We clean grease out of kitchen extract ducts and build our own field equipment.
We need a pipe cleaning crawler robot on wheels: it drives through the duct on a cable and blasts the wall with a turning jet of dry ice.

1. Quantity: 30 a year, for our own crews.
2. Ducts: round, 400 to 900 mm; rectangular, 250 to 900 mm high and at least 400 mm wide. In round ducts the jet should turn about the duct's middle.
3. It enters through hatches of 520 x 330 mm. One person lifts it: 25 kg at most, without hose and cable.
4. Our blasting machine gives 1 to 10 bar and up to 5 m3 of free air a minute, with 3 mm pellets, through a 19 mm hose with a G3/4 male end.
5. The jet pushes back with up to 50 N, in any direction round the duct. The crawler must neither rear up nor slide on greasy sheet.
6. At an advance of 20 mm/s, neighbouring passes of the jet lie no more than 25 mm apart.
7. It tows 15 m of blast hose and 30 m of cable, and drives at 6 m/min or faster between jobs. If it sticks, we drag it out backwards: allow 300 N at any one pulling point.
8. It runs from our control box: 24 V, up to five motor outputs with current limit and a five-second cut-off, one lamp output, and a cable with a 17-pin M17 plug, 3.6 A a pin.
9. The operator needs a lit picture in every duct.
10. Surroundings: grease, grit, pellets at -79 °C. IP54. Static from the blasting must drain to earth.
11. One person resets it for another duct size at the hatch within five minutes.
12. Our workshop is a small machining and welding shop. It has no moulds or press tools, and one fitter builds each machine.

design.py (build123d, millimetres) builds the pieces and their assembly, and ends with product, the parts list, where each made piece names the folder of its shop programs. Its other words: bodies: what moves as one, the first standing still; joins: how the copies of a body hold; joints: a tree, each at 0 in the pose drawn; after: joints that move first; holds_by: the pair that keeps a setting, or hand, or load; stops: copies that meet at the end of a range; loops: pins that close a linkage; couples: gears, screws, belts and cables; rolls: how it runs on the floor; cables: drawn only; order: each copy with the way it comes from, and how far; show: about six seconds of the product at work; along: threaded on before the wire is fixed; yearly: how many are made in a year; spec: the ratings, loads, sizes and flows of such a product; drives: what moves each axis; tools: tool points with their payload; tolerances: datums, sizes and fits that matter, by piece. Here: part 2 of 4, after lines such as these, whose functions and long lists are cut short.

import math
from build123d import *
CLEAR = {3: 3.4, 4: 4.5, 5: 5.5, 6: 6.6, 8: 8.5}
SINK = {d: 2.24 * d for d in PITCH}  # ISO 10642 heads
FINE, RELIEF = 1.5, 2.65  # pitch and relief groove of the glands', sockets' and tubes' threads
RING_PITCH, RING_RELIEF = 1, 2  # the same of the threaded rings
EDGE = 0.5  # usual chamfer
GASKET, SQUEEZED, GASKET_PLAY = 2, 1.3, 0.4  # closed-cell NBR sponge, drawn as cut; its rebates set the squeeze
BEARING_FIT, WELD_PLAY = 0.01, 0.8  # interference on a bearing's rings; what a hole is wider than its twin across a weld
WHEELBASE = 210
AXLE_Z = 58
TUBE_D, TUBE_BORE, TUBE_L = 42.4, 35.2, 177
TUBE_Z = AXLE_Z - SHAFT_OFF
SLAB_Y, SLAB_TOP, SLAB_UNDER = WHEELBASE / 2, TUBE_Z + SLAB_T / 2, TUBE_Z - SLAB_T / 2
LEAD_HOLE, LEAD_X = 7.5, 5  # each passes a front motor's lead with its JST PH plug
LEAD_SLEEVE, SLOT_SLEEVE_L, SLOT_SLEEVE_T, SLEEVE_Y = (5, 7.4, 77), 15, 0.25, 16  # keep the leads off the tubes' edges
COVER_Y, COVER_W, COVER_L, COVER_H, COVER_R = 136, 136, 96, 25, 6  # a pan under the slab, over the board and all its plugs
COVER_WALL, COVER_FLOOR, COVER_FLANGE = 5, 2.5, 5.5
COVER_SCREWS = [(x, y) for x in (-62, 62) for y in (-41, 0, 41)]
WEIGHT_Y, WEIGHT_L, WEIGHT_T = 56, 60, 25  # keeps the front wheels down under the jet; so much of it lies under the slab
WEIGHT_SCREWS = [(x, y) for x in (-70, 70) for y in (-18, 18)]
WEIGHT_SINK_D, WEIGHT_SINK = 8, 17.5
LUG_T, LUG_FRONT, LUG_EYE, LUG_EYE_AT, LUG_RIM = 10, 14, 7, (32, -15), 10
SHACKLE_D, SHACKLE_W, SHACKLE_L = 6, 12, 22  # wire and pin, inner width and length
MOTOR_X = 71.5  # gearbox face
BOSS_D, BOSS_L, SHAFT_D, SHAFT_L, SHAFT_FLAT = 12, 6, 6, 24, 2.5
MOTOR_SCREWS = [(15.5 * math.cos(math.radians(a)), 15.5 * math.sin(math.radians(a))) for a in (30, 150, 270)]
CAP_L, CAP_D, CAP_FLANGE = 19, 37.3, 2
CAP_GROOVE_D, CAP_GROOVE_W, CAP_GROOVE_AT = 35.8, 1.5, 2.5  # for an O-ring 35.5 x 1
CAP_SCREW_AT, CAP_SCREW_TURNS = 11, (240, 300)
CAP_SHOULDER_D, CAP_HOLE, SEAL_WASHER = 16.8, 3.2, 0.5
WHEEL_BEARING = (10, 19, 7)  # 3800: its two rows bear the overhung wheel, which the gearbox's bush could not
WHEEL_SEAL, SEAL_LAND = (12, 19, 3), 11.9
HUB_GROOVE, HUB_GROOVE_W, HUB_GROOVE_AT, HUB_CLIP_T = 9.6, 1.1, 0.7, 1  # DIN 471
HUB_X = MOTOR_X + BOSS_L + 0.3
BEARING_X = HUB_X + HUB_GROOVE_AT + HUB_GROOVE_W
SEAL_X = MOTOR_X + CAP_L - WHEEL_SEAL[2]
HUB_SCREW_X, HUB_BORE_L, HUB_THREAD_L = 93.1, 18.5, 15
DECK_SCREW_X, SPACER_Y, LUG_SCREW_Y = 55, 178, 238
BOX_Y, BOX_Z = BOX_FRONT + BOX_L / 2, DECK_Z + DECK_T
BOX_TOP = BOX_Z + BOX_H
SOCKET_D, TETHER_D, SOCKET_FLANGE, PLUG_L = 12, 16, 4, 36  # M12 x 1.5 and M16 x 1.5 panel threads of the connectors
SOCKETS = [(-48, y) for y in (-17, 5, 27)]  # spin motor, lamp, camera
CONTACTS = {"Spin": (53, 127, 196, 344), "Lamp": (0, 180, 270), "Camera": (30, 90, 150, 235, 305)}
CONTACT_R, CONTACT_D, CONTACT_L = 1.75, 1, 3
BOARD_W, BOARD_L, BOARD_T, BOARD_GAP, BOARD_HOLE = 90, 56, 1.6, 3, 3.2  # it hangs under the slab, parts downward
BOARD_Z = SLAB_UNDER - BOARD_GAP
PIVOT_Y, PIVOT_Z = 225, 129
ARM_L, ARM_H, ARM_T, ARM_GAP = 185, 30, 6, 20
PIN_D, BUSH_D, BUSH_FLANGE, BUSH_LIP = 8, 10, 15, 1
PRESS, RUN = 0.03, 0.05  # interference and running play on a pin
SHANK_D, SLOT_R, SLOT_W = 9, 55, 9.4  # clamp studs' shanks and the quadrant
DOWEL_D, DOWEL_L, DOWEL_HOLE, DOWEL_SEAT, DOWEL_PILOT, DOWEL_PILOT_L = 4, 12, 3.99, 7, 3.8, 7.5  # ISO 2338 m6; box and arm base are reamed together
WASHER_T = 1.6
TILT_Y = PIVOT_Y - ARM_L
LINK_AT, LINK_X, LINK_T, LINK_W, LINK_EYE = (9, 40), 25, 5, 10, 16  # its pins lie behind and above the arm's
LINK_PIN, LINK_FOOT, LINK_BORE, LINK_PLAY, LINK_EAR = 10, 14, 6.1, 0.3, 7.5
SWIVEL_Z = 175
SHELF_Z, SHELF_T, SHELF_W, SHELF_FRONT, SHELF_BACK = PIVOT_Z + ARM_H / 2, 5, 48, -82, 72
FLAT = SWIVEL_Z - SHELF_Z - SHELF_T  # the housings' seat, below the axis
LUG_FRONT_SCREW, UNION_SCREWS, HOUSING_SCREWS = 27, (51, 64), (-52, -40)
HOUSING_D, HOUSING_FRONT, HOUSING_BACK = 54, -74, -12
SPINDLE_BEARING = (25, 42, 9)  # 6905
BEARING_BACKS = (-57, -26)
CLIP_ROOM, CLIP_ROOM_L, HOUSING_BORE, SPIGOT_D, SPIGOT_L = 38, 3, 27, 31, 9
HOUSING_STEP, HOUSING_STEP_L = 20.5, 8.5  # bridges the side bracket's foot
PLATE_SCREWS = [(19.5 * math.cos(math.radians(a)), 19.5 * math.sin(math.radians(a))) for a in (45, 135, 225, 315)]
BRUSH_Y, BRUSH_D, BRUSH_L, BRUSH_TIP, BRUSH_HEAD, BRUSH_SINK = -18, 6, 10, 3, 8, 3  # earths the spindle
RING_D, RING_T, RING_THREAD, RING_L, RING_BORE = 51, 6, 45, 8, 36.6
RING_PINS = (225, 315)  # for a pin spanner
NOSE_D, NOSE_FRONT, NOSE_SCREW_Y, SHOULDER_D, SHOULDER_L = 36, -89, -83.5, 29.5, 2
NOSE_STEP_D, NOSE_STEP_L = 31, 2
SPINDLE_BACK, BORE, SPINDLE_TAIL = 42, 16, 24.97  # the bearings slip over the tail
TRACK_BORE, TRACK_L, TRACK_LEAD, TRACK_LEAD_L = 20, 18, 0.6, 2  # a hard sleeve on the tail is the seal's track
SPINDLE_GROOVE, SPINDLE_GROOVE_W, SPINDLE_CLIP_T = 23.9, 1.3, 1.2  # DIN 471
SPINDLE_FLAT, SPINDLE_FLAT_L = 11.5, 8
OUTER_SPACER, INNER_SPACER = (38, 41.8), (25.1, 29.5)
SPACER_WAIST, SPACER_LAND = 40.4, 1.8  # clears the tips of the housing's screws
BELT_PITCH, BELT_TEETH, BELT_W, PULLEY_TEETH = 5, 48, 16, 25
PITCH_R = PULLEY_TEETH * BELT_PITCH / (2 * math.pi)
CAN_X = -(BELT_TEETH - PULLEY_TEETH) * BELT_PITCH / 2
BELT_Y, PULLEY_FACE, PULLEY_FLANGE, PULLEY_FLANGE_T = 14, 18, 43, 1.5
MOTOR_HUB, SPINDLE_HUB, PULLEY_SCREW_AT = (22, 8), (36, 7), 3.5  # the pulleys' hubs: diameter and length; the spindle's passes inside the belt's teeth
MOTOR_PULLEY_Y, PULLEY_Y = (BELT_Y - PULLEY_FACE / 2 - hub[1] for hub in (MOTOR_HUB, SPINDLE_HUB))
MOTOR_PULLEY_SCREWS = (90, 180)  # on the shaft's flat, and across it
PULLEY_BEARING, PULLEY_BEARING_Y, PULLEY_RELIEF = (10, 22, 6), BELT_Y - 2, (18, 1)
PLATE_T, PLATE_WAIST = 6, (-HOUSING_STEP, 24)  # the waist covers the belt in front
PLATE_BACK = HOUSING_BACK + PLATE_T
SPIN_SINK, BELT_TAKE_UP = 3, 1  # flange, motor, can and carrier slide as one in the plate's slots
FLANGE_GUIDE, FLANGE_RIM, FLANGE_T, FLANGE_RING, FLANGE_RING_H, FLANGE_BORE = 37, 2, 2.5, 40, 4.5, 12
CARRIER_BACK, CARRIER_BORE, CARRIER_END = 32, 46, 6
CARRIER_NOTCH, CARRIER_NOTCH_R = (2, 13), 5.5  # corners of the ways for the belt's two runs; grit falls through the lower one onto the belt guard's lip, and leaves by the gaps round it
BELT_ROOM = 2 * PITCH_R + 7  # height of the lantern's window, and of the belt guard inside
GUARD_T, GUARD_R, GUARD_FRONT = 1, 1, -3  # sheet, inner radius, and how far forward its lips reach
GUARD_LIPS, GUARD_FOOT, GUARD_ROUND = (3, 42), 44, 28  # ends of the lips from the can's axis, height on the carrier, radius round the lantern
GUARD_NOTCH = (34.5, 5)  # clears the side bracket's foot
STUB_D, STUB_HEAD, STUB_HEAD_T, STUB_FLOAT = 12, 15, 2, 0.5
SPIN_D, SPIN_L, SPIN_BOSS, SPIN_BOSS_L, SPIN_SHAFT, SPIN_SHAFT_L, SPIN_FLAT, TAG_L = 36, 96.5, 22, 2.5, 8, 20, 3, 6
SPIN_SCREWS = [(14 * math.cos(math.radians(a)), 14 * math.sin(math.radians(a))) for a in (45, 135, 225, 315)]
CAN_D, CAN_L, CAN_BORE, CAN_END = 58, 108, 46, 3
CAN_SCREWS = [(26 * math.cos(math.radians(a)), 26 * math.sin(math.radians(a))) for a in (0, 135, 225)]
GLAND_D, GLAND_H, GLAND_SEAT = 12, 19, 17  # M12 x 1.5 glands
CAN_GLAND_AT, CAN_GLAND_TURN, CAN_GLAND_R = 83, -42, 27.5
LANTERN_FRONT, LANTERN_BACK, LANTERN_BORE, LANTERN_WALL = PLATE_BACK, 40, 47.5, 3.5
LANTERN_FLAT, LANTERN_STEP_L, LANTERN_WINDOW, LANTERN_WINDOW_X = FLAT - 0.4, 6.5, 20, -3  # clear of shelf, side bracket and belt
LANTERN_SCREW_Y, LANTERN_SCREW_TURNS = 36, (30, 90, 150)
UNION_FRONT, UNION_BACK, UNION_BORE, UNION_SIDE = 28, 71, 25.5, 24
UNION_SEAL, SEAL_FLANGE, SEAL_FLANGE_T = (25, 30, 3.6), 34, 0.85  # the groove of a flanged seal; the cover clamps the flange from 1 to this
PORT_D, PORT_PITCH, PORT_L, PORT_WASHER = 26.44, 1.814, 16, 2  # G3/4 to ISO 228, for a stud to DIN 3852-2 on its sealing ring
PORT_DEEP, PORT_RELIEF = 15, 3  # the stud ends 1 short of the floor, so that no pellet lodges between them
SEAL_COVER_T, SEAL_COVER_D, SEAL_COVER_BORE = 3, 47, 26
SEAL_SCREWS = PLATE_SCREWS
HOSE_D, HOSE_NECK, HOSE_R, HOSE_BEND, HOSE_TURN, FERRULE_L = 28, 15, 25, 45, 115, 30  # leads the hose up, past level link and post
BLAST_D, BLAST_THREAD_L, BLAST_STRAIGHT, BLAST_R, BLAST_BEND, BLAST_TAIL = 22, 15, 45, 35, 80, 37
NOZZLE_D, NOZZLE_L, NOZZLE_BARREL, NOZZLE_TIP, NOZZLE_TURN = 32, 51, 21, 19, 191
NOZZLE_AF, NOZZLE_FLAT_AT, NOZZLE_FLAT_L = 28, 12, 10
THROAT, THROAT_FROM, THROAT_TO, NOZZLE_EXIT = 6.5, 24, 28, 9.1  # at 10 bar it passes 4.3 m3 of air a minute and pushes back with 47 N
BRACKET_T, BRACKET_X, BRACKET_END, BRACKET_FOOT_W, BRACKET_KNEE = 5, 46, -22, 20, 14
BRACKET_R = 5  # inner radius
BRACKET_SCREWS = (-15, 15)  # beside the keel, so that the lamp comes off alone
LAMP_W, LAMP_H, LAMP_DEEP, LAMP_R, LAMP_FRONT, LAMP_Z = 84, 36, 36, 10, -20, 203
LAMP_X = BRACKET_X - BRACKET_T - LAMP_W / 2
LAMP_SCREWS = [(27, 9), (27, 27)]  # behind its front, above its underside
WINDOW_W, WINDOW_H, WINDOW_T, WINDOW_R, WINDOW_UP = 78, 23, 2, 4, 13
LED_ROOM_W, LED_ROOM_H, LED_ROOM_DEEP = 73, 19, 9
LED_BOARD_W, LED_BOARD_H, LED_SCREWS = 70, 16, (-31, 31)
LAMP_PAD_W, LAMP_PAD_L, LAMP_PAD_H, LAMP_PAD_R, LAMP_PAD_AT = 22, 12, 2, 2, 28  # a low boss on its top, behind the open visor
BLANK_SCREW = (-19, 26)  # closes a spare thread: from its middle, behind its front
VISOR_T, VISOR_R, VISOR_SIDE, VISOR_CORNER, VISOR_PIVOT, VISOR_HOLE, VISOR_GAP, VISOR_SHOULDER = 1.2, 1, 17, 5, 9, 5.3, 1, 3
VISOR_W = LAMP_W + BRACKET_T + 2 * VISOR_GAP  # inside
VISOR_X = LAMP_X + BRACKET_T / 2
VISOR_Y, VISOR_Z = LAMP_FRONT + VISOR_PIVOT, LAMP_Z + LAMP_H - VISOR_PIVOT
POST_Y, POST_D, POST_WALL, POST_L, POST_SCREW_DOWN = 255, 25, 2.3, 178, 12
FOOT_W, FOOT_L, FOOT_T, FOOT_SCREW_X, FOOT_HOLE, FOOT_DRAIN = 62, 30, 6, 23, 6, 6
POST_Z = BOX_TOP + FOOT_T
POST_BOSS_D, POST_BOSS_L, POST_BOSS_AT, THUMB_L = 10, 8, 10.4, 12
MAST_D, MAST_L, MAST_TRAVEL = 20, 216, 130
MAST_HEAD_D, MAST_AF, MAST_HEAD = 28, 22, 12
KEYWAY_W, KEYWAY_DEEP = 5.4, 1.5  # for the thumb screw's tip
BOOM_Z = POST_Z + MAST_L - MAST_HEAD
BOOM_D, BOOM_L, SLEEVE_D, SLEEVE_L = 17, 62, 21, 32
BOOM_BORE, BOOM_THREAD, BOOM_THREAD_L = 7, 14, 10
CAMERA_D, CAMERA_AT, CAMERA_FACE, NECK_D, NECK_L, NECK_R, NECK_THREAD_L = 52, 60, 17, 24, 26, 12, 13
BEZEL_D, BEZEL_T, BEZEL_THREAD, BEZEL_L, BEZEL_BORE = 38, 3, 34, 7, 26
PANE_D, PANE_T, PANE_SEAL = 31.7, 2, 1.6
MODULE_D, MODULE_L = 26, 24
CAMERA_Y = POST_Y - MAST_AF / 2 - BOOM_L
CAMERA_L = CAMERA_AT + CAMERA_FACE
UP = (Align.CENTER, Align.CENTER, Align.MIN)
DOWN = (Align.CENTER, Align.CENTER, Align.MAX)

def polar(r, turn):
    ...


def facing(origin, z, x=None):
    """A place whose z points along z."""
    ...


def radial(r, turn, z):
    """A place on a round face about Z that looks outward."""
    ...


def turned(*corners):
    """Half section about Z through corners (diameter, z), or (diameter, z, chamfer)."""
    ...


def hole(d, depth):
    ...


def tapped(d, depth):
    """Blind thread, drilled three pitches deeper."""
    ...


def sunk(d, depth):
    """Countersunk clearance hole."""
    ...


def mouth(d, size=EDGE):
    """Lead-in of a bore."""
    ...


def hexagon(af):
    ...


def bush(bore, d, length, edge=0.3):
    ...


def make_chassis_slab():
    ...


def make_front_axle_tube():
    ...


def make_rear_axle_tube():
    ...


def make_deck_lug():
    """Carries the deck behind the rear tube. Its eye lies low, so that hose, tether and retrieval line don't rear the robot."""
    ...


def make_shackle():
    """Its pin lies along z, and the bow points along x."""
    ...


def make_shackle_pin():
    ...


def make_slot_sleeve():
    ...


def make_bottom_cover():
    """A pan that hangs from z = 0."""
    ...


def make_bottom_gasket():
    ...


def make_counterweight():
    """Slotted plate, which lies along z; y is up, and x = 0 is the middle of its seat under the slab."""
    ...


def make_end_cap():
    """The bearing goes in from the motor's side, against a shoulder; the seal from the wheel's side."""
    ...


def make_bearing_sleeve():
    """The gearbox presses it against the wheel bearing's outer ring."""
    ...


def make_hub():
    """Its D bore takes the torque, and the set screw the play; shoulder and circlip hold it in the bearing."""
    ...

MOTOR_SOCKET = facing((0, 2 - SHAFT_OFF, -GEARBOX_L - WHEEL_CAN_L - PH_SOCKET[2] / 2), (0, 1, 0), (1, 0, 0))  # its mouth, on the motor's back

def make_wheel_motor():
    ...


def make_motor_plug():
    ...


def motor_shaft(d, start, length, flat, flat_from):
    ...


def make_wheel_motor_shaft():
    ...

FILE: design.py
def seat_flat(below, length):
    with Locations((0, -below, length)):
        Box(HOUSING_D, HOUSING_D, length + SPIGOT_L, align=(Align.CENTER, Align.MAX, Align.MAX), mode=Mode.SUBTRACT)


def make_swivel_housing():
    length, shoulder, seat = HOUSING_BACK - HOUSING_FRONT, HOUSING_BACK - BEARING_BACKS[1], SPINDLE_BEARING[1]
    relief = length - RING_L - 1
    with BuildPart() as housing:
        revolve(turned((HOUSING_BORE, -SPIGOT_L), (SPIGOT_D - RUN, -SPIGOT_L, EDGE), (SPIGOT_D - RUN, 0), (HOUSING_D, 0, EDGE), (HOUSING_D, length, 1.5),
                       (RING_THREAD, length, 0.3), (RING_THREAD, relief + RING_RELIEF), (RING_THREAD + 0.4, relief + RING_RELIEF), (RING_THREAD + 0.4, relief),
                       (seat, relief, EDGE), (seat, shoulder), (CLIP_ROOM, shoulder), (CLIP_ROOM, shoulder - CLIP_ROOM_L + 1), (HOUSING_BORE, shoulder - CLIP_ROOM_L + 1)), Axis.Z)
        seat_flat(FLAT, length)
        seat_flat(HOUSING_STEP, HOUSING_STEP_L)
        with Locations(*[radial(FLAT, 270, HOUSING_BACK - y) for y in HOUSING_SCREWS]):
            hole(5, 8)
        with Locations(*[facing((x, y, 0), (0, 0, -1)) for x, y in PLATE_SCREWS]):
            tapped(3, 7.5)
        with Locations(radial(HOUSING_D / 2, 90, HOUSING_BACK - BRUSH_Y)):
            hole(BRUSH_D, HOUSING_D / 2)
            hole(BRUSH_HEAD + 0.5, BRUSH_SINK)
    return housing.part


def make_earthing_brush():
    """Its head seats on z = 0; the sprung carbon tip is drawn as the spindle presses it in."""
    tip, top = (SPINDLE_TAIL - HOUSING_D) / 2 + BRUSH_SINK, BRUSH_SINK - EDGE
    with BuildPart() as brush:
        revolve(turned((0, tip), (BRUSH_TIP, tip), (BRUSH_TIP, -BRUSH_L), (BRUSH_D, -BRUSH_L, EDGE), (BRUSH_D, 0), (BRUSH_HEAD, 0), (BRUSH_HEAD, top, 0.3), (0, top)), Axis.Z)
        extrude(Plane.XY.offset(top) * hexagon(3), -2, mode=Mode.SUBTRACT)
    return brush.part


def make_front_ring():
    root = RING_THREAD - 1.6 * RING_PITCH
    with BuildPart() as ring:
        revolve(turned((CLIP_ROOM, -RING_L), (RING_THREAD, -RING_L, 0.7), (RING_THREAD, -RING_RELIEF), (root, -RING_RELIEF), (root, 0), (RING_D, 0), (RING_D, RING_T, 1),
                       (RING_BORE, RING_T, EDGE), (RING_BORE, 1 - RING_L)), Axis.Z)
        with Locations(*[radial(RING_D / 2, turn, RING_T / 2) for turn in RING_PINS]):
            hole(3, 3)
    return ring.part


SPINDLE_L = SPINDLE_BACK - NOSE_FRONT
SPINDLE_FLAT_AT = SPINDLE_BACK - PULLEY_Y - PULLEY_SCREW_AT


def make_spindle():
    d, groove = SPINDLE_BEARING[0] + BEARING_FIT, SPINDLE_BACK - BEARING_BACKS[1]
    shoulder, floor, step = SPINDLE_BACK - BEARING_BACKS[0] + SPINDLE_BEARING[2], SPINDLE_L - BLAST_THREAD_L, SPINDLE_L - NOSE_STEP_L
    with BuildPart() as spindle:
        revolve(turned((BORE, 0, EDGE), (TRACK_BORE + PRESS, 0, EDGE), (TRACK_BORE + PRESS, TRACK_L), (SPINDLE_TAIL, TRACK_L, 0.3), (SPINDLE_TAIL, groove - 4), (d, groove - 3),
                       (d, groove - SPINDLE_GROOVE_W), (SPINDLE_GROOVE, groove - SPINDLE_GROOVE_W), (SPINDLE_GROOVE, groove), (d, groove),
                       (d, shoulder), (SHOULDER_D, shoulder), (SHOULDER_D, shoulder + SHOULDER_L), (NOSE_D, shoulder + SHOULDER_L), (NOSE_D, step, EDGE),
                       (NOSE_STEP_D, step), (NOSE_STEP_D, SPINDLE_L, EDGE),
                       (BLAST_D, SPINDLE_L, 0.3), (BLAST_D, floor + RELIEF), (BLAST_D + 0.4, floor + RELIEF), (BLAST_D + 0.4, floor), (BORE, floor)), Axis.Z)
        with Locations((0, SPINDLE_FLAT, SPINDLE_FLAT_AT)):
            Box(d, d, SPINDLE_FLAT_L, align=(Align.CENTER, Align.MIN, Align.CENTER), mode=Mode.SUBTRACT)
        with Locations(radial(NOSE_D / 2, 270, SPINDLE_BACK - NOSE_SCREW_Y)):
            hole(4, NOSE_D / 2)
    return spindle.part


def seal_sleeve(stock):
    """With stock a side for grinding."""
    bore, d, lead = TRACK_BORE - 2 * stock, SPINDLE_TAIL + 2 * stock, TRACK_LEAD_L * (1 + stock / TRACK_LEAD)
    with BuildPart() as sleeve:
        revolve(turned((bore, 0, 0.3 + stock), (SPINDLE_TAIL - 2 * TRACK_LEAD, 0), (d, lead), (d, TRACK_L, 0.3 + stock), (bore, TRACK_L, EDGE + stock)), Axis.Z)
    return sleeve.part


def make_seal_sleeve():
    """52 HRC, plunge-ground to Ra 0.2, free of lead. It is pressed on with retaining compound, and renewed when it wears."""
    return seal_sleeve(0)


SPACER_L = BEARING_BACKS[1] - BEARING_BACKS[0] - SPINDLE_BEARING[2]


def make_outer_spacer():
    bore, d = OUTER_SPACER
    far = SPACER_L - SPACER_LAND
    with BuildPart() as spacer:
        revolve(turned((bore, 0, 0.3), (d, 0, 0.3), (d, SPACER_LAND), (SPACER_WAIST, SPACER_LAND), (SPACER_WAIST, far), (d, far), (d, SPACER_L, 0.3), (bore, SPACER_L, 0.3)), Axis.Z)
    return spacer.part


def make_inner_spacer():
    return bush(*INNER_SPACER, SPACER_L)


def make_motor_plate():
    with BuildPart() as plate:
        with BuildSketch() as outline:
            Circle(HOUSING_D / 2)
            with Locations((0, -HOUSING_STEP)):
                Rectangle(HOUSING_D, HOUSING_D, align=(Align.CENTER, Align.MAX), mode=Mode.SUBTRACT)
            with Locations((CAN_X, 0)):
                Circle(CAN_D / 2)
            Polygon((CAN_X, PLATE_WAIST[0]), (0, PLATE_WAIST[0]), (0, PLATE_WAIST[1]), (CAN_X, PLATE_WAIST[1]), align=None)
            offset(amount=3.5)
            offset(amount=-3.5)
        extrude(amount=-PLATE_T)
        with BuildSketch():
            with Locations((CAN_X, 0)):
                SlotCenterToCenter(BELT_TAKE_UP, FLANGE_GUIDE + 0.3)
                with Locations(*CAN_SCREWS):
                    SlotCenterToCenter(BELT_TAKE_UP, CLEAR[3])
        extrude(amount=-PLATE_T, mode=Mode.SUBTRACT)
        hole(SPIGOT_D, PLATE_T)
        with Locations(*PLATE_SCREWS):
            hole(CLEAR[3], PLATE_T)
    return plate.part


def make_motor_flange():
    """Lies on the plate at z = 0, and centres the gearbox's boss in front and the pulley carrier behind."""
    pilot, boss = CARRIER_BORE - 0.03, SPIN_BOSS + 0.03
    with BuildPart() as flange:
        revolve(turned((FLANGE_BORE, 0), (boss, 0), (boss, SPIN_SINK, 0.3), (FLANGE_GUIDE, SPIN_SINK, EDGE), (FLANGE_GUIDE, 0), (CAN_D, 0, 0.3), (CAN_D, -FLANGE_RIM, 0.3),
                       (pilot, -FLANGE_RIM), (pilot, -FLANGE_RING_H, EDGE), (FLANGE_RING, -FLANGE_RING_H), (FLANGE_RING, -FLANGE_T), (FLANGE_BORE, -FLANGE_T)), Axis.Z)
        with Locations(*[facing((x, y, -FLANGE_T), (0, 0, -1)) for x, y in SPIN_SCREWS]):
            sunk(3, FLANGE_T + SPIN_SINK)
        with Locations(*CAN_SCREWS):
            hole(CLEAR[3], FLANGE_RIM)
    return flange.part


CARRIER_L = CARRIER_BACK - PLATE_BACK - FLANGE_RIM


def make_pulley_carrier():
    """Holds the stub on which the motor's pulley runs, and covers that pulley's nips."""
    with BuildPart() as carrier:
        revolve(turned((STUB_D, 0, 0.3), (CAN_D, 0, 0.3), (CAN_D, CARRIER_L, 0.3), (CARRIER_BORE, CARRIER_L, EDGE), (CARRIER_BORE, CARRIER_END), (STUB_D, CARRIER_END)), Axis.Z)
        with BuildSketch():
            with Locations(*[(CARRIER_NOTCH[0] + CAN_D / 2, side * (CARRIER_NOTCH[1] + CAN_D / 2)) for side in (-1, 1)]):
                RectangleRounded(CAN_D, CAN_D, CARRIER_NOTCH_R)
        extrude(amount=CARRIER_L, mode=Mode.SUBTRACT)
        with Locations(*[(x, y, CARRIER_L) for x, y in CAN_SCREWS]):
            hole(CLEAR[3], CARRIER_L)
    return carrier.part


def guard_outline():
    """The belt guard seen from behind, about the can's axis."""
    (left, right), edge = GUARD_LIPS, CAN_D / 2
    with BuildSketch() as outline:
        Circle(edge)
        Rectangle(2 * CAN_D, GUARD_FOOT, mode=Mode.INTERSECT)
        Polygon((left, -edge), (right, -edge), (right, edge), (left, edge), align=None)
        with Locations((-CAN_X, 0)):
            Circle(GUARD_ROUND, mode=Mode.SUBTRACT)
        Circle(STUB_HEAD / 2 + 1, mode=Mode.SUBTRACT)
        with Locations(*CAN_SCREWS):
            Circle(CLEAR[3] / 2, mode=Mode.SUBTRACT)
    return outline.sketch


def make_belt_guard():
    """Bent sheet, which lies on the carrier's back at z = 0. Its lips cover both runs; the gaps round them pass grit, but no finger."""
    w, reach = BELT_ROOM / 2, CARRIER_BACK - GUARD_FRONT
    with BuildPart() as guard:
        with BuildSketch(Plane.YZ.offset(-CAN_D)) as section:
            Polygon((-w - GUARD_T, -GUARD_T), (w + GUARD_T, -GUARD_T), (w + GUARD_T, reach), (w, reach), (w, 0), (-w, 0), (-w, reach), (-w - GUARD_T, reach), align=None)
            fillet(section.vertices().group_by(Axis.Y)[1], GUARD_R)
            fillet(section.vertices().group_by(Axis.Y)[0], GUARD_R + GUARD_T)
        extrude(amount=2 * CAN_D)
        extrude(guard_outline(), 2 * reach, both=True, mode=Mode.INTERSECT)
        with Locations((GUARD_NOTCH[0], -w, reach)):
            Box(CAN_D, 4 * GUARD_T, 2 * GUARD_NOTCH[1], align=(Align.MIN, Align.CENTER, Align.CENTER), mode=Mode.SUBTRACT)
    return guard.part


STUB_L = CARRIER_BACK - PULLEY_BEARING_Y


def make_pulley_stub():
    """The bearing's inner ring floats on it, so that the gearbox takes no thrust."""
    journal, shoulder = PULLEY_BEARING[0] - BEARING_FIT, STUB_L - PULLEY_BEARING[2] - STUB_FLOAT
    with BuildPart() as stub:
        revolve(turned((0, -STUB_HEAD_T), (STUB_HEAD, -STUB_HEAD_T, EDGE), (STUB_HEAD, 0), (STUB_D + PRESS, 0), (STUB_D + PRESS, CARRIER_END), (STUB_D - 0.2, CARRIER_END + EDGE),
                       (STUB_D - 0.2, shoulder), (journal, shoulder), (journal, STUB_L, EDGE), (0, STUB_L)), Axis.Z)
    return stub.part


def make_motor_can():
    with BuildPart() as can:
        revolve(turned((CAN_BORE, 0, EDGE), (CAN_D, 0, EDGE), (CAN_D, CAN_L, EDGE), (0, CAN_L), (0, CAN_L - CAN_END), (CAN_BORE, CAN_L - CAN_END)), Axis.Z)
        with Locations(*[facing((x, y, 0), (0, 0, -1)) for x, y in CAN_SCREWS]):
            tapped(3, 7)
        with Locations(radial(CAN_GLAND_R, CAN_GLAND_TURN, CAN_GLAND_AT)):
            Cylinder(GLAND_SEAT / 2, CAN_D / 2, align=UP, mode=Mode.SUBTRACT)
            hole(GLAND_D, 8)
    return can.part


def make_spin_motor():
    with BuildPart() as motor:
        Cylinder(SPIN_D / 2, SPIN_L, align=DOWN)
        Cylinder(SPIN_BOSS / 2, SPIN_BOSS_L, align=UP)
        with Locations(*[(x, 0, -SPIN_L) for x in (-12, 12)]):
            Box(0.5, 3, TAG_L, align=DOWN)
        with Locations(*SPIN_SCREWS):
            hole(3, 7)
        with Locations((0, 0, SPIN_BOSS_L)):
            hole(SPIN_SHAFT + 0.04, SPIN_BOSS_L + 10)
    return motor.part


def make_spin_motor_shaft():
    return motor_shaft(SPIN_SHAFT, -10, SPIN_SHAFT_L, SPIN_FLAT, SPIN_SHAFT_L - 15)


def pulley(bore, hub, flanged, screws):
    """T5 pulley with M5 set screws in its hub."""
    tip, (hub_d, hub_l) = PITCH_R - 0.5, hub
    with BuildPart() as wheel:
        with BuildSketch(Plane.XY.offset(hub_l)):
            Circle(tip)
            with PolarLocations(tip, PULLEY_TEETH, 90):
                Polygon((0.3, 1.7), (-1.95, 0.9), (-1.95, -0.9), (0.3, -1.7), align=None, mode=Mode.SUBTRACT)
        extrude(amount=PULLEY_FACE)
        if flanged:
            with Locations((0, 0, hub_l - PULLEY_FLANGE_T), (0, 0, hub_l + PULLEY_FACE)):
                Cylinder(PULLEY_FLANGE / 2, PULLEY_FLANGE_T, align=UP)
        Cylinder(hub_d / 2, hub_l, align=UP)
        Cylinder(bore / 2, hub_l + PULLEY_FACE + PULLEY_FLANGE_T, align=UP, mode=Mode.SUBTRACT)
        with Locations(*[radial(hub_d / 2, turn, PULLEY_SCREW_AT) for turn in screws]):
            hole(5, hub_d / 2)
    return wheel.part


def make_spindle_pulley():
    """Without flanges, so that it slides in under the belt."""
    return pulley(SPINDLE_BEARING[0], SPINDLE_HUB, False, [90])


def make_motor_pulley():
    end, seat = MOTOR_HUB[1] + PULLEY_FACE + PULLEY_FLANGE_T, PULLEY_BEARING_Y - MOTOR_PULLEY_Y
    with BuildPart() as wheel:
        add(pulley(SPIN_SHAFT, MOTOR_HUB, True, MOTOR_PULLEY_SCREWS))
        with Locations((0, 0, end)):
            hole(PULLEY_BEARING[1] - BEARING_FIT, end - seat)
            mouth(PULLEY_BEARING[1] - BEARING_FIT)
        with Locations((0, 0, seat)):
            hole(*PULLEY_RELIEF)
    return wheel.part


def belt_point(s, out):
    """The point s along the pitch line, clockwise from the top of the motor's pulley, and out beyond it."""
    run, half, r = -CAN_X, BELT_TEETH * BELT_PITCH / 2, PITCH_R + out
    if s >= half:
        x, y = belt_point(s - half, out)
        return run - x, -y
    turn = max(s - run, 0) / PITCH_R
    return min(s, run) + r * math.sin(turn), r * math.cos(turn)


def make_timing_belt():
    tooth = [(-1.3, -0.5), (-0.9, -1.7), (0.9, -1.7), (1.3, -0.5)]
    with BuildPart() as belt:
        with BuildSketch():
            with Locations((-CAN_X / 2, 0)):
                SlotCenterToCenter(-CAN_X, 2 * PITCH_R + 1)
            Polygon(*[belt_point((k + 0.5) * BELT_PITCH + s, out) for k in range(BELT_TEETH) for s, out in tooth][::-1], align=None, mode=Mode.SUBTRACT)
        extrude(amount=BELT_W / 2, both=True)
    return belt.part


LANTERN_L = LANTERN_BACK - LANTERN_FRONT
LANTERN_KEYHOLE = radial(HOUSING_D / 2, 90, LANTERN_BACK - PULLEY_Y - PULLEY_SCREW_AT)  # for the pulley's set screw


def make_swivel_lantern():
    """Centres the inlet union on the swivel housing's spigot, ties the two against the air's thrust, and shrouds the spindle's pulley."""
    floor = LANTERN_L - LANTERN_WALL
    with BuildPart() as lantern:
        revolve(turned((LANTERN_BORE, 0, 0.3), (HOUSING_D, 0, 0.3), (HOUSING_D, LANTERN_L, EDGE), (SPIGOT_D, LANTERN_L, 0.3), (SPIGOT_D, floor), (LANTERN_BORE, floor)), Axis.Z)
        seat_flat(LANTERN_FLAT, LANTERN_L)
        with Locations((0, -HOUSING_STEP, LANTERN_L)):
            Box(HOUSING_D, HOUSING_D, LANTERN_STEP_L, align=(Align.CENTER, Align.MAX, Align.MAX), mode=Mode.SUBTRACT)
        with Locations((LANTERN_WINDOW_X, 0, LANTERN_BACK - BELT_Y)):
            Box(HOUSING_D, BELT_ROOM, LANTERN_WINDOW, align=(Align.MAX, Align.CENTER, Align.CENTER), mode=Mode.SUBTRACT)
        with Locations(LANTERN_KEYHOLE):
            hole(CLEAR[5], 5)
        with Locations(*[facing((x, y, floor), (0, 0, -1)) for x, y in PLATE_SCREWS]):
            sunk(3, LANTERN_WALL)
        with Locations(*[radial(HOUSING_D / 2, turn, LANTERN_BACK - LANTERN_SCREW_Y) for turn in LANTERN_SCREW_TURNS]):
            sunk(3, 5)
    return lantern.part


UNION_L, UNION_SPIGOT = UNION_BACK - UNION_FRONT, LANTERN_BORE - RUN
UNION_LINK = (UNION_SIDE, PIVOT_Z + LINK_AT[1] - SWIVEL_Z, UNION_BACK - TILT_Y - LINK_AT[0])


def make_inlet_union():
    seal, room, shoulder = UNION_L - UNION_SEAL[2], UNION_BACK - SPINDLE_BACK - 0.5, UNION_BACK - LANTERN_BACK
    recess = UNION_L - SEAL_FLANGE_T
    with BuildPart() as union:
        revolve(turned((PORT_D, 0, 0.3), (HOUSING_D, 0, 3), (HOUSING_D, shoulder), (UNION_SPIGOT, shoulder), (UNION_SPIGOT, UNION_L, EDGE),
                       (SEAL_FLANGE + 0.2, UNION_L), (SEAL_FLANGE + 0.2, recess), (UNION_SEAL[1], recess, EDGE), (UNION_SEAL[1], seal), (UNION_BORE, seal),
                       (UNION_BORE, room), (BORE, room), (BORE, PORT_DEEP), (PORT_D + 0.4, PORT_DEEP), (PORT_D + 0.4, PORT_DEEP - PORT_RELIEF), (PORT_D, PORT_DEEP - PORT_RELIEF)), Axis.Z)
        seat_flat(FLAT, UNION_L)
        with Locations((UNION_SIDE, 0, 0)):
            Box(HOUSING_D, HOUSING_D, UNION_L, align=(Align.MIN, Align.CENTER, Align.MIN), mode=Mode.SUBTRACT)
        with Locations(facing(UNION_LINK, (1, 0, 0))):
            tapped(6, 9.6)
        with Locations(*[radial(FLAT, 270, UNION_BACK - y) for y in UNION_SCREWS]):
            tapped(5, 8.2)
        with Locations(*[(x, y, UNION_L) for x, y in SEAL_SCREWS]):
            tapped(3, 6)
        with Locations(*[radial(UNION_SPIGOT / 2, turn, UNION_BACK - LANTERN_SCREW_Y) for turn in LANTERN_SCREW_TURNS]):
            tapped(3, 5.5)
    return union.part


def make_rotary_seal():
    """Its heel lies on z = 0. A spring in the open side spreads both lips, and the air adds to it; drawn as fitted."""
    (bore, d, width), grip = UNION_SEAL, 0.04
    lip, tip, floor = 0.9 - width, 0.3 - width, -1.2
    with BuildPart() as seal:
        revolve(turned((bore + 0.2, 0), (SEAL_FLANGE, 0), (SEAL_FLANGE, -SEAL_FLANGE_T - grip), (d - 0.2, -SEAL_FLANGE_T - grip), (d + 2 * grip, lip), (d - 0.3, tip), (d - 1.2, tip),
                       (d - 1.4, floor), (bore + 1.4, floor), (bore + 1.2, tip), (bore + 0.3, tip), (SPINDLE_TAIL - 2 * grip, lip)), Axis.Z)
    return seal.part


def seal_cover_outline():
    with BuildSketch() as outline:
        Circle(SEAL_COVER_D / 2)
        Circle(SEAL_COVER_BORE / 2, mode=Mode.SUBTRACT)
    return outline.sketch


def make_seal_cover():
    with BuildPart() as cover:
        extrude(seal_cover_outline(), SEAL_COVER_T)
        with Locations(*[(x, y, SEAL_COVER_T) for x, y in SEAL_SCREWS]):
            sunk(3, SEAL_COVER_T)
    return cover.part


FERRULE = Pos(HOSE_R - polar(HOSE_R, HOSE_BEND)[0], 0, HOSE_NECK + polar(HOSE_R, HOSE_BEND)[1]) * Rot(0, HOSE_BEND, 0)


def make_hose_tail():
    """G3/4 swept tail with its crimp ferrule, for a hose of 19 bore."""
    with BuildPart() as tail:
        revolve(turned((BORE, -PORT_L), (PORT_D, -PORT_L, 1), (PORT_D, 0), (22, 0), (22, HOSE_NECK), (BORE, HOSE_NECK)), Axis.Z)
        extrude(hexagon(32), 9)
        with Locations((0, 0, 9)):
            hole(BORE, 9)
        with BuildSketch(Plane.XY.offset(HOSE_NECK)):
            Circle(11)
            Circle(BORE / 2, mode=Mode.SUBTRACT)
        revolve(axis=Axis((HOSE_R, 0, HOSE_NECK), (0, 1, 0)), revolution_arc=HOSE_BEND)
        ferrule = turned((BORE, 0), (HOSE_D + 2, 0, 1), (HOSE_D + 2, FERRULE_L), (HOSE_D, FERRULE_L), (HOSE_D, 3), (19, 3), (19, FERRULE_L), (BORE, FERRULE_L, 1))
        with Locations(FERRULE):
            add(revolve(ferrule, Axis.Z, mode=Mode.PRIVATE))
    return tail.part


BEND_END = (BLAST_R - polar(BLAST_R, BLAST_BEND)[0], 0, BLAST_STRAIGHT + polar(BLAST_R, BLAST_BEND)[1])
TAIL = Pos(BEND_END) * Rot(0, BLAST_BEND, 0)  # where the tube runs straight again


def make_blast_tube():
    with BuildPart() as tube:
        with BuildLine(Plane.XZ) as way:
            start = Line((0, 0), (0, BLAST_STRAIGHT))
            JernArc(start @ 1, start % 1, BLAST_R, -BLAST_BEND)
            PolarLine((BEND_END[0], BEND_END[2]), BLAST_TAIL, 90 - BLAST_BEND)
        with BuildSketch():
            Circle(BLAST_D / 2)
            Circle(BORE / 2, mode=Mode.SUBTRACT)
        sweep(path=way.wire())
    return tube.part


def make_nozzle():
    floor = BLAST_THREAD_L
    with BuildPart() as nozzle:
        revolve(turned((BLAST_D, 0, 0.3), (NOZZLE_D, 0, 1), (NOZZLE_D, NOZZLE_BARREL), (NOZZLE_TIP, NOZZLE_L, 0.8), (NOZZLE_EXIT, NOZZLE_L), (THROAT, THROAT_TO),
                       (THROAT, THROAT_FROM), (BORE, floor), (BLAST_D + 0.4, floor), (BLAST_D + 0.4, floor - RELIEF), (BLAST_D, floor - RELIEF)), Axis.Z)
        with Locations(*[radial(NOZZLE_AF / 2, turn, NOZZLE_FLAT_AT) for turn in (90, 270)]):
            Box(NOZZLE_FLAT_L, NOZZLE_D, NOZZLE_D, align=UP, mode=Mode.SUBTRACT)
    return nozzle.part


# ---- Lamp
BRACKET_H = LAMP_Z + LAMP_H - SHELF_Z - SHELF_T
BRACKET_LAMP_SCREWS = [(back, BRACKET_H - LAMP_H + up) for back, up in LAMP_SCREWS]


def bracket_side():
    """The upright, seen from the right: x to the rear, y up."""
    with BuildSketch() as outline:
        Polygon((0, 0), (BRACKET_FOOT_W, 0), (BRACKET_FOOT_W, BRACKET_KNEE), (LAMP_DEEP, BRACKET_H - LAMP_H), (LAMP_DEEP, BRACKET_H), (0, BRACKET_H), align=None)
        fillet(outline.vertices().sort_by_distance((0, BRACKET_H, 0))[0], LAMP_R)
    return outline.sketch


def make_side_bracket():
    inside = BRACKET_X - BRACKET_T
    with BuildPart() as bracket:
        with BuildSketch(Plane.XZ) as section:
            Polygon((BRACKET_END, 0), (BRACKET_X, 0), (BRACKET_X, BRACKET_H), (inside, BRACKET_H), (inside, BRACKET_T), (BRACKET_END, BRACKET_T), align=None)
            fillet(section.vertices().sort_by_distance((inside, BRACKET_T, 0))[0], BRACKET_R)
            fillet(section.vertices().sort_by_distance((BRACKET_X, 0, 0))[0], BRACKET_R + BRACKET_T)
        extrude(amount=-LAMP_DEEP)
        extrude(Plane.YZ * bracket_side(), BRACKET_X, both=True, mode=Mode.INTERSECT)
        with Locations(*[(x, BRACKET_FOOT_W / 2, BRACKET_T) for x in BRACKET_SCREWS]):
            hole(5, BRACKET_T)
        with Locations(*[facing((BRACKET_X, y, z), (1, 0, 0)) for y, z in BRACKET_LAMP_SCREWS]):
            sunk(4, BRACKET_T)
        with Locations(facing((BRACKET_X, VISOR_PIVOT, BRACKET_H - VISOR_PIVOT), (1, 0, 0))):
            hole(4, BRACKET_T)
    return bracket.part

def make_lamp_housing():
    """Its front lies on z = 0 and looks along z; y is up."""
    with BuildPart() as lamp:
        Box(LAMP_W, LAMP_H, LAMP_DEEP, align=(Align.CENTER, Align.MIN, Align.MAX))
        fillet(lamp.edges().filter_by(Axis.X).group_by(Axis.Y)[-1].sort_by(Axis.Z)[-1], LAMP_R)
        with BuildSketch(facing((0, LAMP_H, -LAMP_PAD_AT), (0, 1, 0), (1, 0, 0))):
            RectangleRounded(LAMP_PAD_W, LAMP_PAD_L, LAMP_PAD_R)
        extrude(amount=LAMP_PAD_H)
        for width, height, depth in ((WINDOW_W, WINDOW_H, WINDOW_T + 0.5), (LED_ROOM_W, LED_ROOM_H, LED_ROOM_DEEP)):
            with BuildSketch():
                with Locations((0, WINDOW_UP)):
                    RectangleRounded(width, height, WINDOW_R)
            extrude(amount=-depth, mode=Mode.SUBTRACT)
        with Locations(*[(x, WINDOW_UP, -LED_ROOM_DEEP) for x in LED_SCREWS]):
            tapped(3, 7.5)
        with Locations(facing((0, WINDOW_UP, -LAMP_DEEP), (0, 0, -1))):
            hole(GLAND_D, 9)
            hole(GLAND_D - FINE, LAMP_DEEP)
        with Locations(*[facing((LAMP_W / 2, up, -back), (1, 0, 0)) for back, up in LAMP_SCREWS], facing((-LAMP_W / 2, LAMP_H - VISOR_PIVOT, -VISOR_PIVOT), (-1, 0, 0))):
            tapped(4, 8.2)
        with Locations(facing((BLANK_SCREW[0], LAMP_H, -BLANK_SCREW[1]), (0, 1, 0))):
            tapped(3, 7)
    return lamp.part


def make_lamp_window():
    with BuildPart() as window:
        with BuildSketch():
            RectangleRounded(WINDOW_W - 0.6, WINDOW_H - 0.6, WINDOW_R)
        extrude(amount=WINDOW_T)
    return window.part


def make_led_board():
    with BuildPart() as board:
        with BuildSketch():
            Rectangle(LED_BOARD_W, LED_BOARD_H)
            with Locations(*[(x, 0) for x in LED_SCREWS]):
                Circle(BOARD_HOLE / 2, mode=Mode.SUBTRACT)
        extrude(amount=BOARD_T)
    return board.part


def make_visor():
    """Its inner face lies on z = 0 and its cheeks stand along z; y is up."""
    w = VISOR_W / 2
    with BuildPart() as visor:
        with BuildSketch(Plane.XZ) as section:
            Polygon((-w - VISOR_T, -VISOR_T), (w + VISOR_T, -VISOR_T), (w + VISOR_T, VISOR_SIDE), (w, VISOR_SIDE), (w, 0), (-w, 0), (-w, VISOR_SIDE), (-w - VISOR_T, VISOR_SIDE), align=None)
            fillet(section.vertices().group_by(Axis.Y)[1], VISOR_R)
            fillet(section.vertices().group_by(Axis.Y)[0], VISOR_R + VISOR_T)
        extrude(amount=-LAMP_H)
        fillet(visor.edges().filter_by(Axis.X).group_by(Axis.Z)[-1], VISOR_CORNER)
        with Locations(facing((w + VISOR_T, LAMP_H - VISOR_PIVOT, VISOR_PIVOT), (1, 0, 0))):
            hole(VISOR_HOLE, VISOR_W + 2 * VISOR_T)
    return visor.part


# ---- Camera post
def make_post_foot():
    with BuildPart() as foot:
        with BuildSketch():
            RectangleRounded(FOOT_W, FOOT_L, 5)
            Circle(FOOT_DRAIN / 2, mode=Mode.SUBTRACT)
            with GridLocations(2 * FOOT_SCREW_X, 0, 2, 1):
                Circle(FOOT_HOLE / 2, mode=Mode.SUBTRACT)
        extrude(amount=FOOT_T)
    return foot.part


def make_post_tube():
    with BuildPart() as post:
        revolve(turned((POST_D - 2 * POST_WALL, 0), (POST_D, 0), (POST_D, POST_L, EDGE), (POST_D - 2 * POST_WALL, POST_L, EDGE)), Axis.Z)
        with Locations(radial(POST_D / 2, 90, POST_L - POST_SCREW_DOWN)):
            hole(POST_BOSS_D + 0.1, POST_D / 2)
    return post.part


def make_post_boss():
    return bush(5, POST_BOSS_D, POST_BOSS_L)


KEYWAY_ENDS = (POST_L - POST_SCREW_DOWN - MAST_TRAVEL + (KEYWAY_W - 5) / 2, POST_L - POST_SCREW_DOWN + 2)


def make_mast():
    """The keyway keeps the camera looking forward; its lower end is the upper stop."""
    neck, middle = MAST_L - 2 * MAST_HEAD, MAST_L - MAST_HEAD
    low, high = KEYWAY_ENDS
    with BuildPart() as mast:
        revolve(turned((0, 0), (MAST_D, 0, 1), (MAST_D, neck), (MAST_HEAD_D, neck, 1), (MAST_HEAD_D, MAST_L, 1), (0, MAST_L)), Axis.Z)
        with Locations(*[radial(MAST_AF / 2, turn, middle) for turn in (90, 270)]):
            Box(2 * MAST_HEAD, MAST_HEAD_D, MAST_HEAD_D, align=UP, mode=Mode.SUBTRACT)
        with Locations(radial(MAST_AF / 2, 90, middle)):
            hole(GLAND_D, MAST_AF / 2)
        with Locations(radial(MAST_AF / 2, 270, middle)):
            hole(BOOM_THREAD, BOOM_THREAD_L + 2.3)
            hole(BOOM_THREAD - FINE, BOOM_THREAD_L + 4.6)
        with BuildSketch(Plane(radial(MAST_D / 2, 90, (low + high) / 2))):
            SlotCenterToCenter(high - low, KEYWAY_W)
        extrude(amount=-KEYWAY_DEEP, mode=Mode.SUBTRACT)
    return mast.part


def make_boom():
    root, step, end = BOOM_THREAD - 1.6 * FINE, BOOM_L - SLEEVE_L, BOOM_L + BOOM_THREAD_L
    with BuildPart() as boom:
        revolve(turned((BOOM_BORE, -BOOM_THREAD_L, EDGE), (BOOM_THREAD, -BOOM_THREAD_L, 1), (BOOM_THREAD, -RELIEF), (root, -RELIEF), (root, 0), (BOOM_D, 0), (BOOM_D, step), (SLEEVE_D, step, 1),
                       (SLEEVE_D, BOOM_L), (root, BOOM_L), (root, BOOM_L + RELIEF), (BOOM_THREAD, BOOM_L + RELIEF), (BOOM_THREAD, end, 1), (BOOM_BORE, end, EDGE)), Axis.Z)
    return boom.part


PANE_AT = CAMERA_L - BEZEL_L - PANE_T
MODULE_AT = PANE_AT - PANE_SEAL - MODULE_L


def make_camera_housing():
    r, shelf, relief = CAMERA_D / 2, PANE_AT - PANE_SEAL, PANE_AT + 1
    cheek = (polar(r, -40)[0], CAMERA_AT + polar(r, -40)[1])
    with BuildPart() as housing:
        with BuildSketch(Plane.XZ) as outline:
            with BuildLine():
                Polyline((0, CAMERA_L), (0, 0), (NECK_D / 2, 0), (NECK_D / 2, cheek[1] - (cheek[0] - NECK_D / 2) / math.tan(math.radians(40))), cheek)
                RadiusArc(cheek, (math.sqrt(r ** 2 - CAMERA_FACE ** 2), CAMERA_L), -r)
                Line((math.sqrt(r ** 2 - CAMERA_FACE ** 2), CAMERA_L), (0, CAMERA_L))
            make_face()
            fillet(outline.vertices().sort_by_distance((NECK_D / 2, NECK_L, 0))[0], NECK_R)
            chamfer(outline.vertices().sort_by_distance((NECK_D / 2, 0, 0))[0], 1)
        revolve(axis=Axis.Z)
        revolve(turned((0, 0), (BOOM_THREAD, 0), (BOOM_THREAD, NECK_THREAD_L), (BOOM_THREAD - FINE, NECK_THREAD_L), (BOOM_THREAD - FINE, MODULE_AT),
                       (MODULE_D + 0.2, MODULE_AT), (MODULE_D + 0.2, shelf),
                       (PANE_D + 0.3, shelf), (PANE_D + 0.3, relief), (BEZEL_THREAD + 0.4, relief), (BEZEL_THREAD + 0.4, relief + RING_RELIEF), (BEZEL_THREAD, relief + RING_RELIEF),
                       (BEZEL_THREAD, CAMERA_L), (0, CAMERA_L)), Axis.Z, mode=Mode.SUBTRACT)
        with Locations((0, 0, CAMERA_L)):
            mouth(BEZEL_THREAD, 0.3)
    return housing.part


def make_bezel():
    root = BEZEL_THREAD - 1.6 * RING_PITCH
    with BuildPart() as bezel:
        revolve(turned((BEZEL_BORE, -BEZEL_L), (BEZEL_THREAD, -BEZEL_L, 0.7), (BEZEL_THREAD, -RING_RELIEF), (root, -RING_RELIEF), (root, 0), (BEZEL_D, 0), (BEZEL_D, BEZEL_T, 1), (BEZEL_BORE, BEZEL_T, 2)), Axis.Z)
    return bezel.part


def make_camera_window():
    with BuildPart() as pane:
        Cylinder(PANE_D / 2, PANE_T, align=UP)
    return pane.part


def make_camera_module():
    with BuildPart() as module:
        Cylinder(MODULE_D / 2, MODULE_L - 7, align=UP)
        Cylinder(6, MODULE_L, align=UP)
        with Locations((0, 0, MODULE_L - 7)):
            with PolarLocations(9.5, 10):
                Cylinder(1.5, 5, align=UP)
    return module.part


# ---- Standard parts
KEY = {3: 2.5, 4: 3, 5: 4, 6: 5}
SMALL_KEY = {3: 2, 4: 2.5, 5: 3, 6: 4}


def screw(head, d, length, key, top, socket):
    with BuildPart() as part:
        revolve(turned((0, -length), (d, -length, 0.12 * d), *head, (0, top)), Axis.Z)
        extrude(Plane.XY.offset(top) * hexagon(key), -socket, mode=Mode.SUBTRACT)
    return part.part


def cap_screw(d, length):
    head = {3: 5.5, 4: 7, 5: 8.5, 6: 10}[d]
    return screw([(d, 0), (head, 0), (head, d, 0.1 * d)], d, length, KEY[d], d, 0.55 * d)


def button_screw(d, length):
    head, top = 1.9 * d, 0.55 * d
    return screw([(d, 0), (head, 0), (head, 0.15 * top), (0.8 * head, 0.65 * top), (0.45 * head, top)], d, length, SMALL_KEY[d], top, 0.6 * top)


def sunk_screw(d, length):
    return screw([(d, (d - SINK[d]) / 2), (SINK[d], 0)], d, length, SMALL_KEY[d], 0, 0.44 * d)


def set_screw(d, length):
    return screw([(d, 0)], d, length, d / 2, 0, 0.4 * d)


def make_base_dowel():
    with BuildPart() as dowel:
        revolve(turned((0, 0), (DOWEL_D, 0, 0.4), (DOWEL_D, DOWEL_L, 0.4), (0, DOWEL_L)), Axis.Z)
    return dowel.part


def make_visor_screw():
    """Shoulder 5 x 3, thread M4 x 4.5."""
    return screw([(4, -VISOR_SHOULDER), (5, -VISOR_SHOULDER), (5, 0), (9, 0), (9, 3, 0.4)], 4, 7.5, 3, 3, 2)


def make_thumb_screw():
    with BuildPart() as part:
        revolve(turned((0, -THUMB_L), (5, -THUMB_L, 0.6), (5, 0), (20, 0, EDGE), (20, 4, EDGE), (0, 4)), Axis.Z)
    return part.part


def make_wheel_nut():
    with BuildPart() as nut:
        extrude(hexagon(13), 6.8)
        revolve(turned((0, 6.8), (12.2, 6.8), (10.4, 9.2), (0, 9.2)), Axis.Z)
        with Locations((0, 0, 9.2)):
            hole(8, 9.2)
    return nut.part


def washer(bore, d, thickness):
    with BuildPart() as ring:
        revolve(turned((bore, 0), (d, 0), (d, thickness), (bore, thickness)), Axis.Z)
    return ring.part


def bearing_rings(bore, d, width):
    split = bore + 0.32 * (d - bore)
    with BuildPart() as inner:
        revolve(turned((bore, 0, 0.3), (split, 0), (split, width), (bore, width, 0.3)), Axis.Z)
    with BuildPart() as outer:
        shield = d - 0.3 * (d - bore)
        revolve(turned((split + 0.1, 0.3), (shield, 0.3), (shield, 0), (d, 0, 0.3), (d, width, 0.3), (shield, width), (shield, width - 0.3), (split + 0.1, width - 0.3)), Axis.Z)
    return inner.part, outer.part


def lip_seal(bore, d, width, grip):
    """Its open side looks along -z; the lip is smaller than the shaft by grip."""
    with BuildPart() as seal:
        revolve(turned((bore - grip, 0.5), (bore + 1.6 - grip, 0.5), (bore + 2.4, 0.7 * width), (d - 2, 0.7 * width), (d - 2, 0), (d, 0, 0.3), (d, width), (bore + 1, width), (bore + 0.4, width / 2)), Axis.Z)
    return seal.part


def o_ring(bore, cord):
    with BuildPart() as ring:
        Torus((bore + cord) / 2, cord / 2)
    return ring.part


def circlip(groove, d, thickness):
    with BuildPart() as clip:
        with BuildSketch():
            Circle(d / 2)
            Circle(groove / 2, mode=Mode.SUBTRACT)
            Rectangle(groove / 6, d, align=(Align.CENTER, Align.MAX), mode=Mode.SUBTRACT)
        extrude(amount=thickness)
    return clip.part


def make_pivot_bush():
    with BuildPart() as part:
        revolve(turned((PIN_D, -4.5), (BUSH_D, -4.5, 0.5), (BUSH_D, 0), (BUSH_FLANGE, 0), (BUSH_FLANGE, BUSH_LIP), (PIN_D, BUSH_LIP)), Axis.Z)
    return part.part


def make_cable_gland():
    with BuildPart() as gland:
        revolve(turned((0, -6), (GLAND_D, -6), (GLAND_D, 0), (11.6, 0), (11.6, 8), (13.8, 8), (13.8, 15), (10, GLAND_H), (0, GLAND_H)), Axis.Z)
        extrude(hexagon(14), 4.6)
        extrude(Plane.XY.offset(8) * hexagon(14), 6)
        with Locations((0, 0, GLAND_H)):
            hole(5, GLAND_H + 6)
    return gland.part


def panel_socket(contacts):
    with BuildPart() as socket:
        revolve(turned((0, -13), (8, -13), (8, -9), (SOCKET_D, -9), (SOCKET_D, 0), (14, 0), (14, SOCKET_FLANGE), (8, SOCKET_FLANGE), (8, -3), (0, -3)), Axis.Z)
        extrude(hexagon(14.2), SOCKET_FLANGE)
        with Locations((0, 0, SOCKET_FLANGE)):
            hole(8, SOCKET_FLANGE)
        with Locations(*[(*polar(CONTACT_R, turn), -3) for turn in contacts]):
            hole(CONTACT_D, CONTACT_L)
    return socket.part


def cable_plug(contacts):
    with BuildPart() as plug:
        revolve(turned((0, -6.5), (8, -6.5), (8, 0), (13, 0, EDGE), (13, 9, EDGE), (11, 9), (11, 10), (12.5, 10), (12.5, 27), (10, 29), (9, PLUG_L), (0, PLUG_L)), Axis.Z)
        with Locations(*[(*polar(CONTACT_R, turn), -6.5) for turn in contacts]):
            Cylinder(CONTACT_D / 2, CONTACT_L, align=DOWN)
    return plug.part


def make_tether_socket():
    with BuildPart() as socket:
        revolve(turned((0, -13), (11, -13), (11, -9), (TETHER_D, -9), (TETHER_D, 0), (20, 0), (20, SOCKET_FLANGE), (17, SOCKET_FLANGE), (17, 12, EDGE), (14, 12), (14, 3), (0, 3)), Axis.Z)
        with Locations((0, 0, 3)):
            with Locations((0, 0), *[polar(2.4, 72 * k) for k in range(5)], *[polar(5, 360 * k / 11) for k in range(11)]):
                Cylinder(0.5, 6, align=UP)
    return socket.part


# ---- Places
def forward(y, x=0, z=SWIVEL_Z):
    return facing((x, y, z), (0, -1, 0), (1, 0, 0))


def rearward(y, x=0, z=SWIVEL_Z):
    return facing((x, y, z), (0, 1, 0), (-1, 0, 0))


def sideways(x, y, z, side=1):
    return facing((side * x, y, z), (side, 0, 0), (0, side, 0))


def under(x, y, z):
    return Pos(x, y, z) * Rot(180, 0, 0)


WHEELS = {"front left": (-1, 0), "front right": (1, 0), "rear left": (-1, WHEELBASE), "rear right": (1, WHEELBASE)}


def at_wheels(x, z=AXLE_Z):
    return [sideways(x, y, z, side) for side, y in WHEELS.values()]


SIDES = (-1, 1)
ARM_OUT = ARM_GAP / 2 + ARM_T
CLAMP_Y = PIVOT_Y - SLOT_R
BOARD = under(0, COVER_Y, BOARD_Z)
SHACKLE_Y, SHACKLE_Z = WHEELBASE + LUG_EYE_AT[0] + (LUG_EYE - SHACKLE_D) / 2, TUBE_Z + LUG_EYE_AT[1]
SHACKLES = [facing((side * DECK_SCREW_X, SHACKLE_Y, SHACKLE_Z), (side, 0, 0), (0, 1, 0)) for side in SIDES]
LINK_Z, LINK_FRONT, LINK_REAR = PIVOT_Z + LINK_AT[1], TILT_Y + LINK_AT[0], PIVOT_Y + LINK_AT[0]
LINK_OUT = LINK_X + LINK_T + LINK_PLAY
LANTERN_SCREWS = [forward(LANTERN_SCREW_Y) * radial(HOUSING_D / 2, turn, 0) for turn in LANTERN_SCREW_TURNS]
BLAST = forward(NOSE_FRONT + BLAST_THREAD_L) * Rot(0, 0, NOZZLE_TURN)
NOZZLE = BLAST * TAIL * Pos(0, 0, BLAST_TAIL - BLAST_THREAD_L)
MOTOR_PULLEY = rearward(MOTOR_PULLEY_Y, CAN_X) * Rot(0, 0, 180 / PULLEY_TEETH)
PULLEY_SCREWS = [*[MOTOR_PULLEY * radial(r + 6, turn, PULLEY_SCREW_AT) for r, turn in zip((SPIN_FLAT, SPIN_SHAFT / 2), MOTOR_PULLEY_SCREWS)],
                 rearward(PULLEY_Y) * radial(SPINDLE_FLAT + 6, 90, PULLEY_SCREW_AT)]
SOCKET = {name: Pos(x, BOX_Y + y, BOX_TOP) for name, (x, y) in zip(CONTACTS, SOCKETS)}
CAN_GLAND = forward(HOUSING_BACK, CAN_X) * radial(CAN_GLAND_R, CAN_GLAND_TURN, CAN_GLAND_AT)
TILT_LEVER = sideways(ARM_OUT + WASHER_T, TILT_Y, PIVOT_Z) * Rot(0, 0, 90)
HOSE_TAIL = rearward(UNION_BACK + PORT_WASHER) * Rot(0, 0, HOSE_TURN)
HOSE = HOSE_TAIL * FERRULE
LAMP = forward(LAMP_FRONT, LAMP_X, LAMP_Z)
THUMB_Z = POST_Z + POST_L - POST_SCREW_DOWN
CAMERA = forward(CAMERA_Y, 0, BOOM_Z)
VISOR_PIVOTS = [sideways(side * VISOR_X + VISOR_W / 2, VISOR_Y, VISOR_Z, side) for side in SIDES]

if __name__ == "__main__":
    wheel_inner, wheel_outer = bearing_rings(*WHEEL_BEARING)
    spindle_inner, spindle_outer = bearing_rings(*SPINDLE_BEARING)
    pulley_inner, pulley_outer = bearing_rings(*PULLEY_BEARING)

    def each(piece, places):
        return [place * piece for place in places]

    assembly = Compound(children=[
        Pos(0, SLAB_Y, SLAB_TOP) * make_chassis_slab(),  # Chassis slab-1
        sideways(0, 0, TUBE_Z) * make_front_axle_tube(),  # Front axle tube-1
        sideways(0, WHEELBASE, TUBE_Z) * make_rear_axle_tube(),  # Rear axle tube-1
        *each(make_deck_lug(), [sideways(side * DECK_SCREW_X - LUG_T / 2, WHEELBASE, TUBE_Z) for side in SIDES]),  # Deck lug
        *each(washer(*LEAD_SLEEVE), [rearward(SLEEVE_Y, side * LEAD_X, TUBE_Z) for side in SIDES]),  # Lead sleeve
        forward(WHEELBASE - SLEEVE_Y, 0, TUBE_Z) * make_slot_sleeve(),  # Slot sleeve-1
        *each(make_shackle(), SHACKLES),  # Shackle
        *each(make_shackle_pin(), [p * Pos(0, 0, SHACKLE_W / 2 + SHACKLE_D) for p in SHACKLES]),  # Shackle pin
        sideways(0, WEIGHT_Y, SLAB_UNDER - WEIGHT_T / 2) * make_counterweight(),  # Counterweight-1
        *each(cap_screw(4, 12), [under(x, WEIGHT_Y + y, SLAB_UNDER - WEIGHT_T + WEIGHT_SINK) for x, y in WEIGHT_SCREWS]),  # Counterweight screw
        Pos(0, COVER_Y, SLAB_UNDER - SQUEEZED) * make_bottom_gasket(),  # Bottom gasket-1
        Pos(0, COVER_Y, SLAB_UNDER) * make_bottom_cover(),  # Bottom cover-1
        *each(button_screw(4, 10), [under(x, COVER_Y + y, SLAB_UNDER - COVER_FLANGE) for x, y in COVER_SCREWS]),  # Cover screw
        *each(make_end_cap(), at_wheels(MOTOR_X, TUBE_Z)),  # End cap
        *each(o_ring(35.5, 1), at_wheels(MOTOR_X + CAP_GROOVE_AT + CAP_GROOVE_W / 2, TUBE_Z)),  # Cap O-ring
        *each(sunk_screw(3, 8), [p * radial(TUBE_D / 2, turn, CAP_SCREW_AT) for p in at_wheels(MOTOR_X, TUBE_Z) for turn in CAP_SCREW_TURNS]),  # Cap screw
        *each(make_wheel_motor(), at_wheels(MOTOR_X)),  # Wheel motor
        *each(make_wheel_motor_shaft(), at_wheels(MOTOR_X)),  # Wheel motor shaft
        *each(make_motor_plug(), [p * MOTOR_SOCKET for p in at_wheels(MOTOR_X)]),  # Motor plug
        *each(make_bearing_sleeve(), at_wheels(MOTOR_X)),  # Bearing sleeve
        *each(washer(3.2, 7, SEAL_WASHER), [p * Pos(x, y) for p in at_wheels(MOTOR_X + CAP_L, TUBE_Z) for x, y in MOTOR_SCREWS]),  # Sealing washer
        *each(button_screw(3, 22), [p * Pos(x, y) for p in at_wheels(MOTOR_X + CAP_L + SEAL_WASHER, TUBE_Z) for x, y in MOTOR_SCREWS]),  # Wheel motor screw
        *each(wheel_outer, at_wheels(BEARING_X)),  # Wheel bearing outer ring
        *each(wheel_inner, at_wheels(BEARING_X)),  # Wheel bearing inner ring
        *each(lip_seal(*WHEEL_SEAL, 0.8), at_wheels(SEAL_X)),  # Wheel seal
        *each(make_hub(), at_wheels(HUB_X)),  # Hub
        *each(circlip(HUB_GROOVE, 12.8, HUB_CLIP_T), at_wheels(BEARING_X - HUB_CLIP_T)),  # Hub circlip
        *each(set_screw(4, 4), [p * radial(SHAFT_FLAT + 4, 90, 0) for p in at_wheels(HUB_SCREW_X)]),  # Hub screw
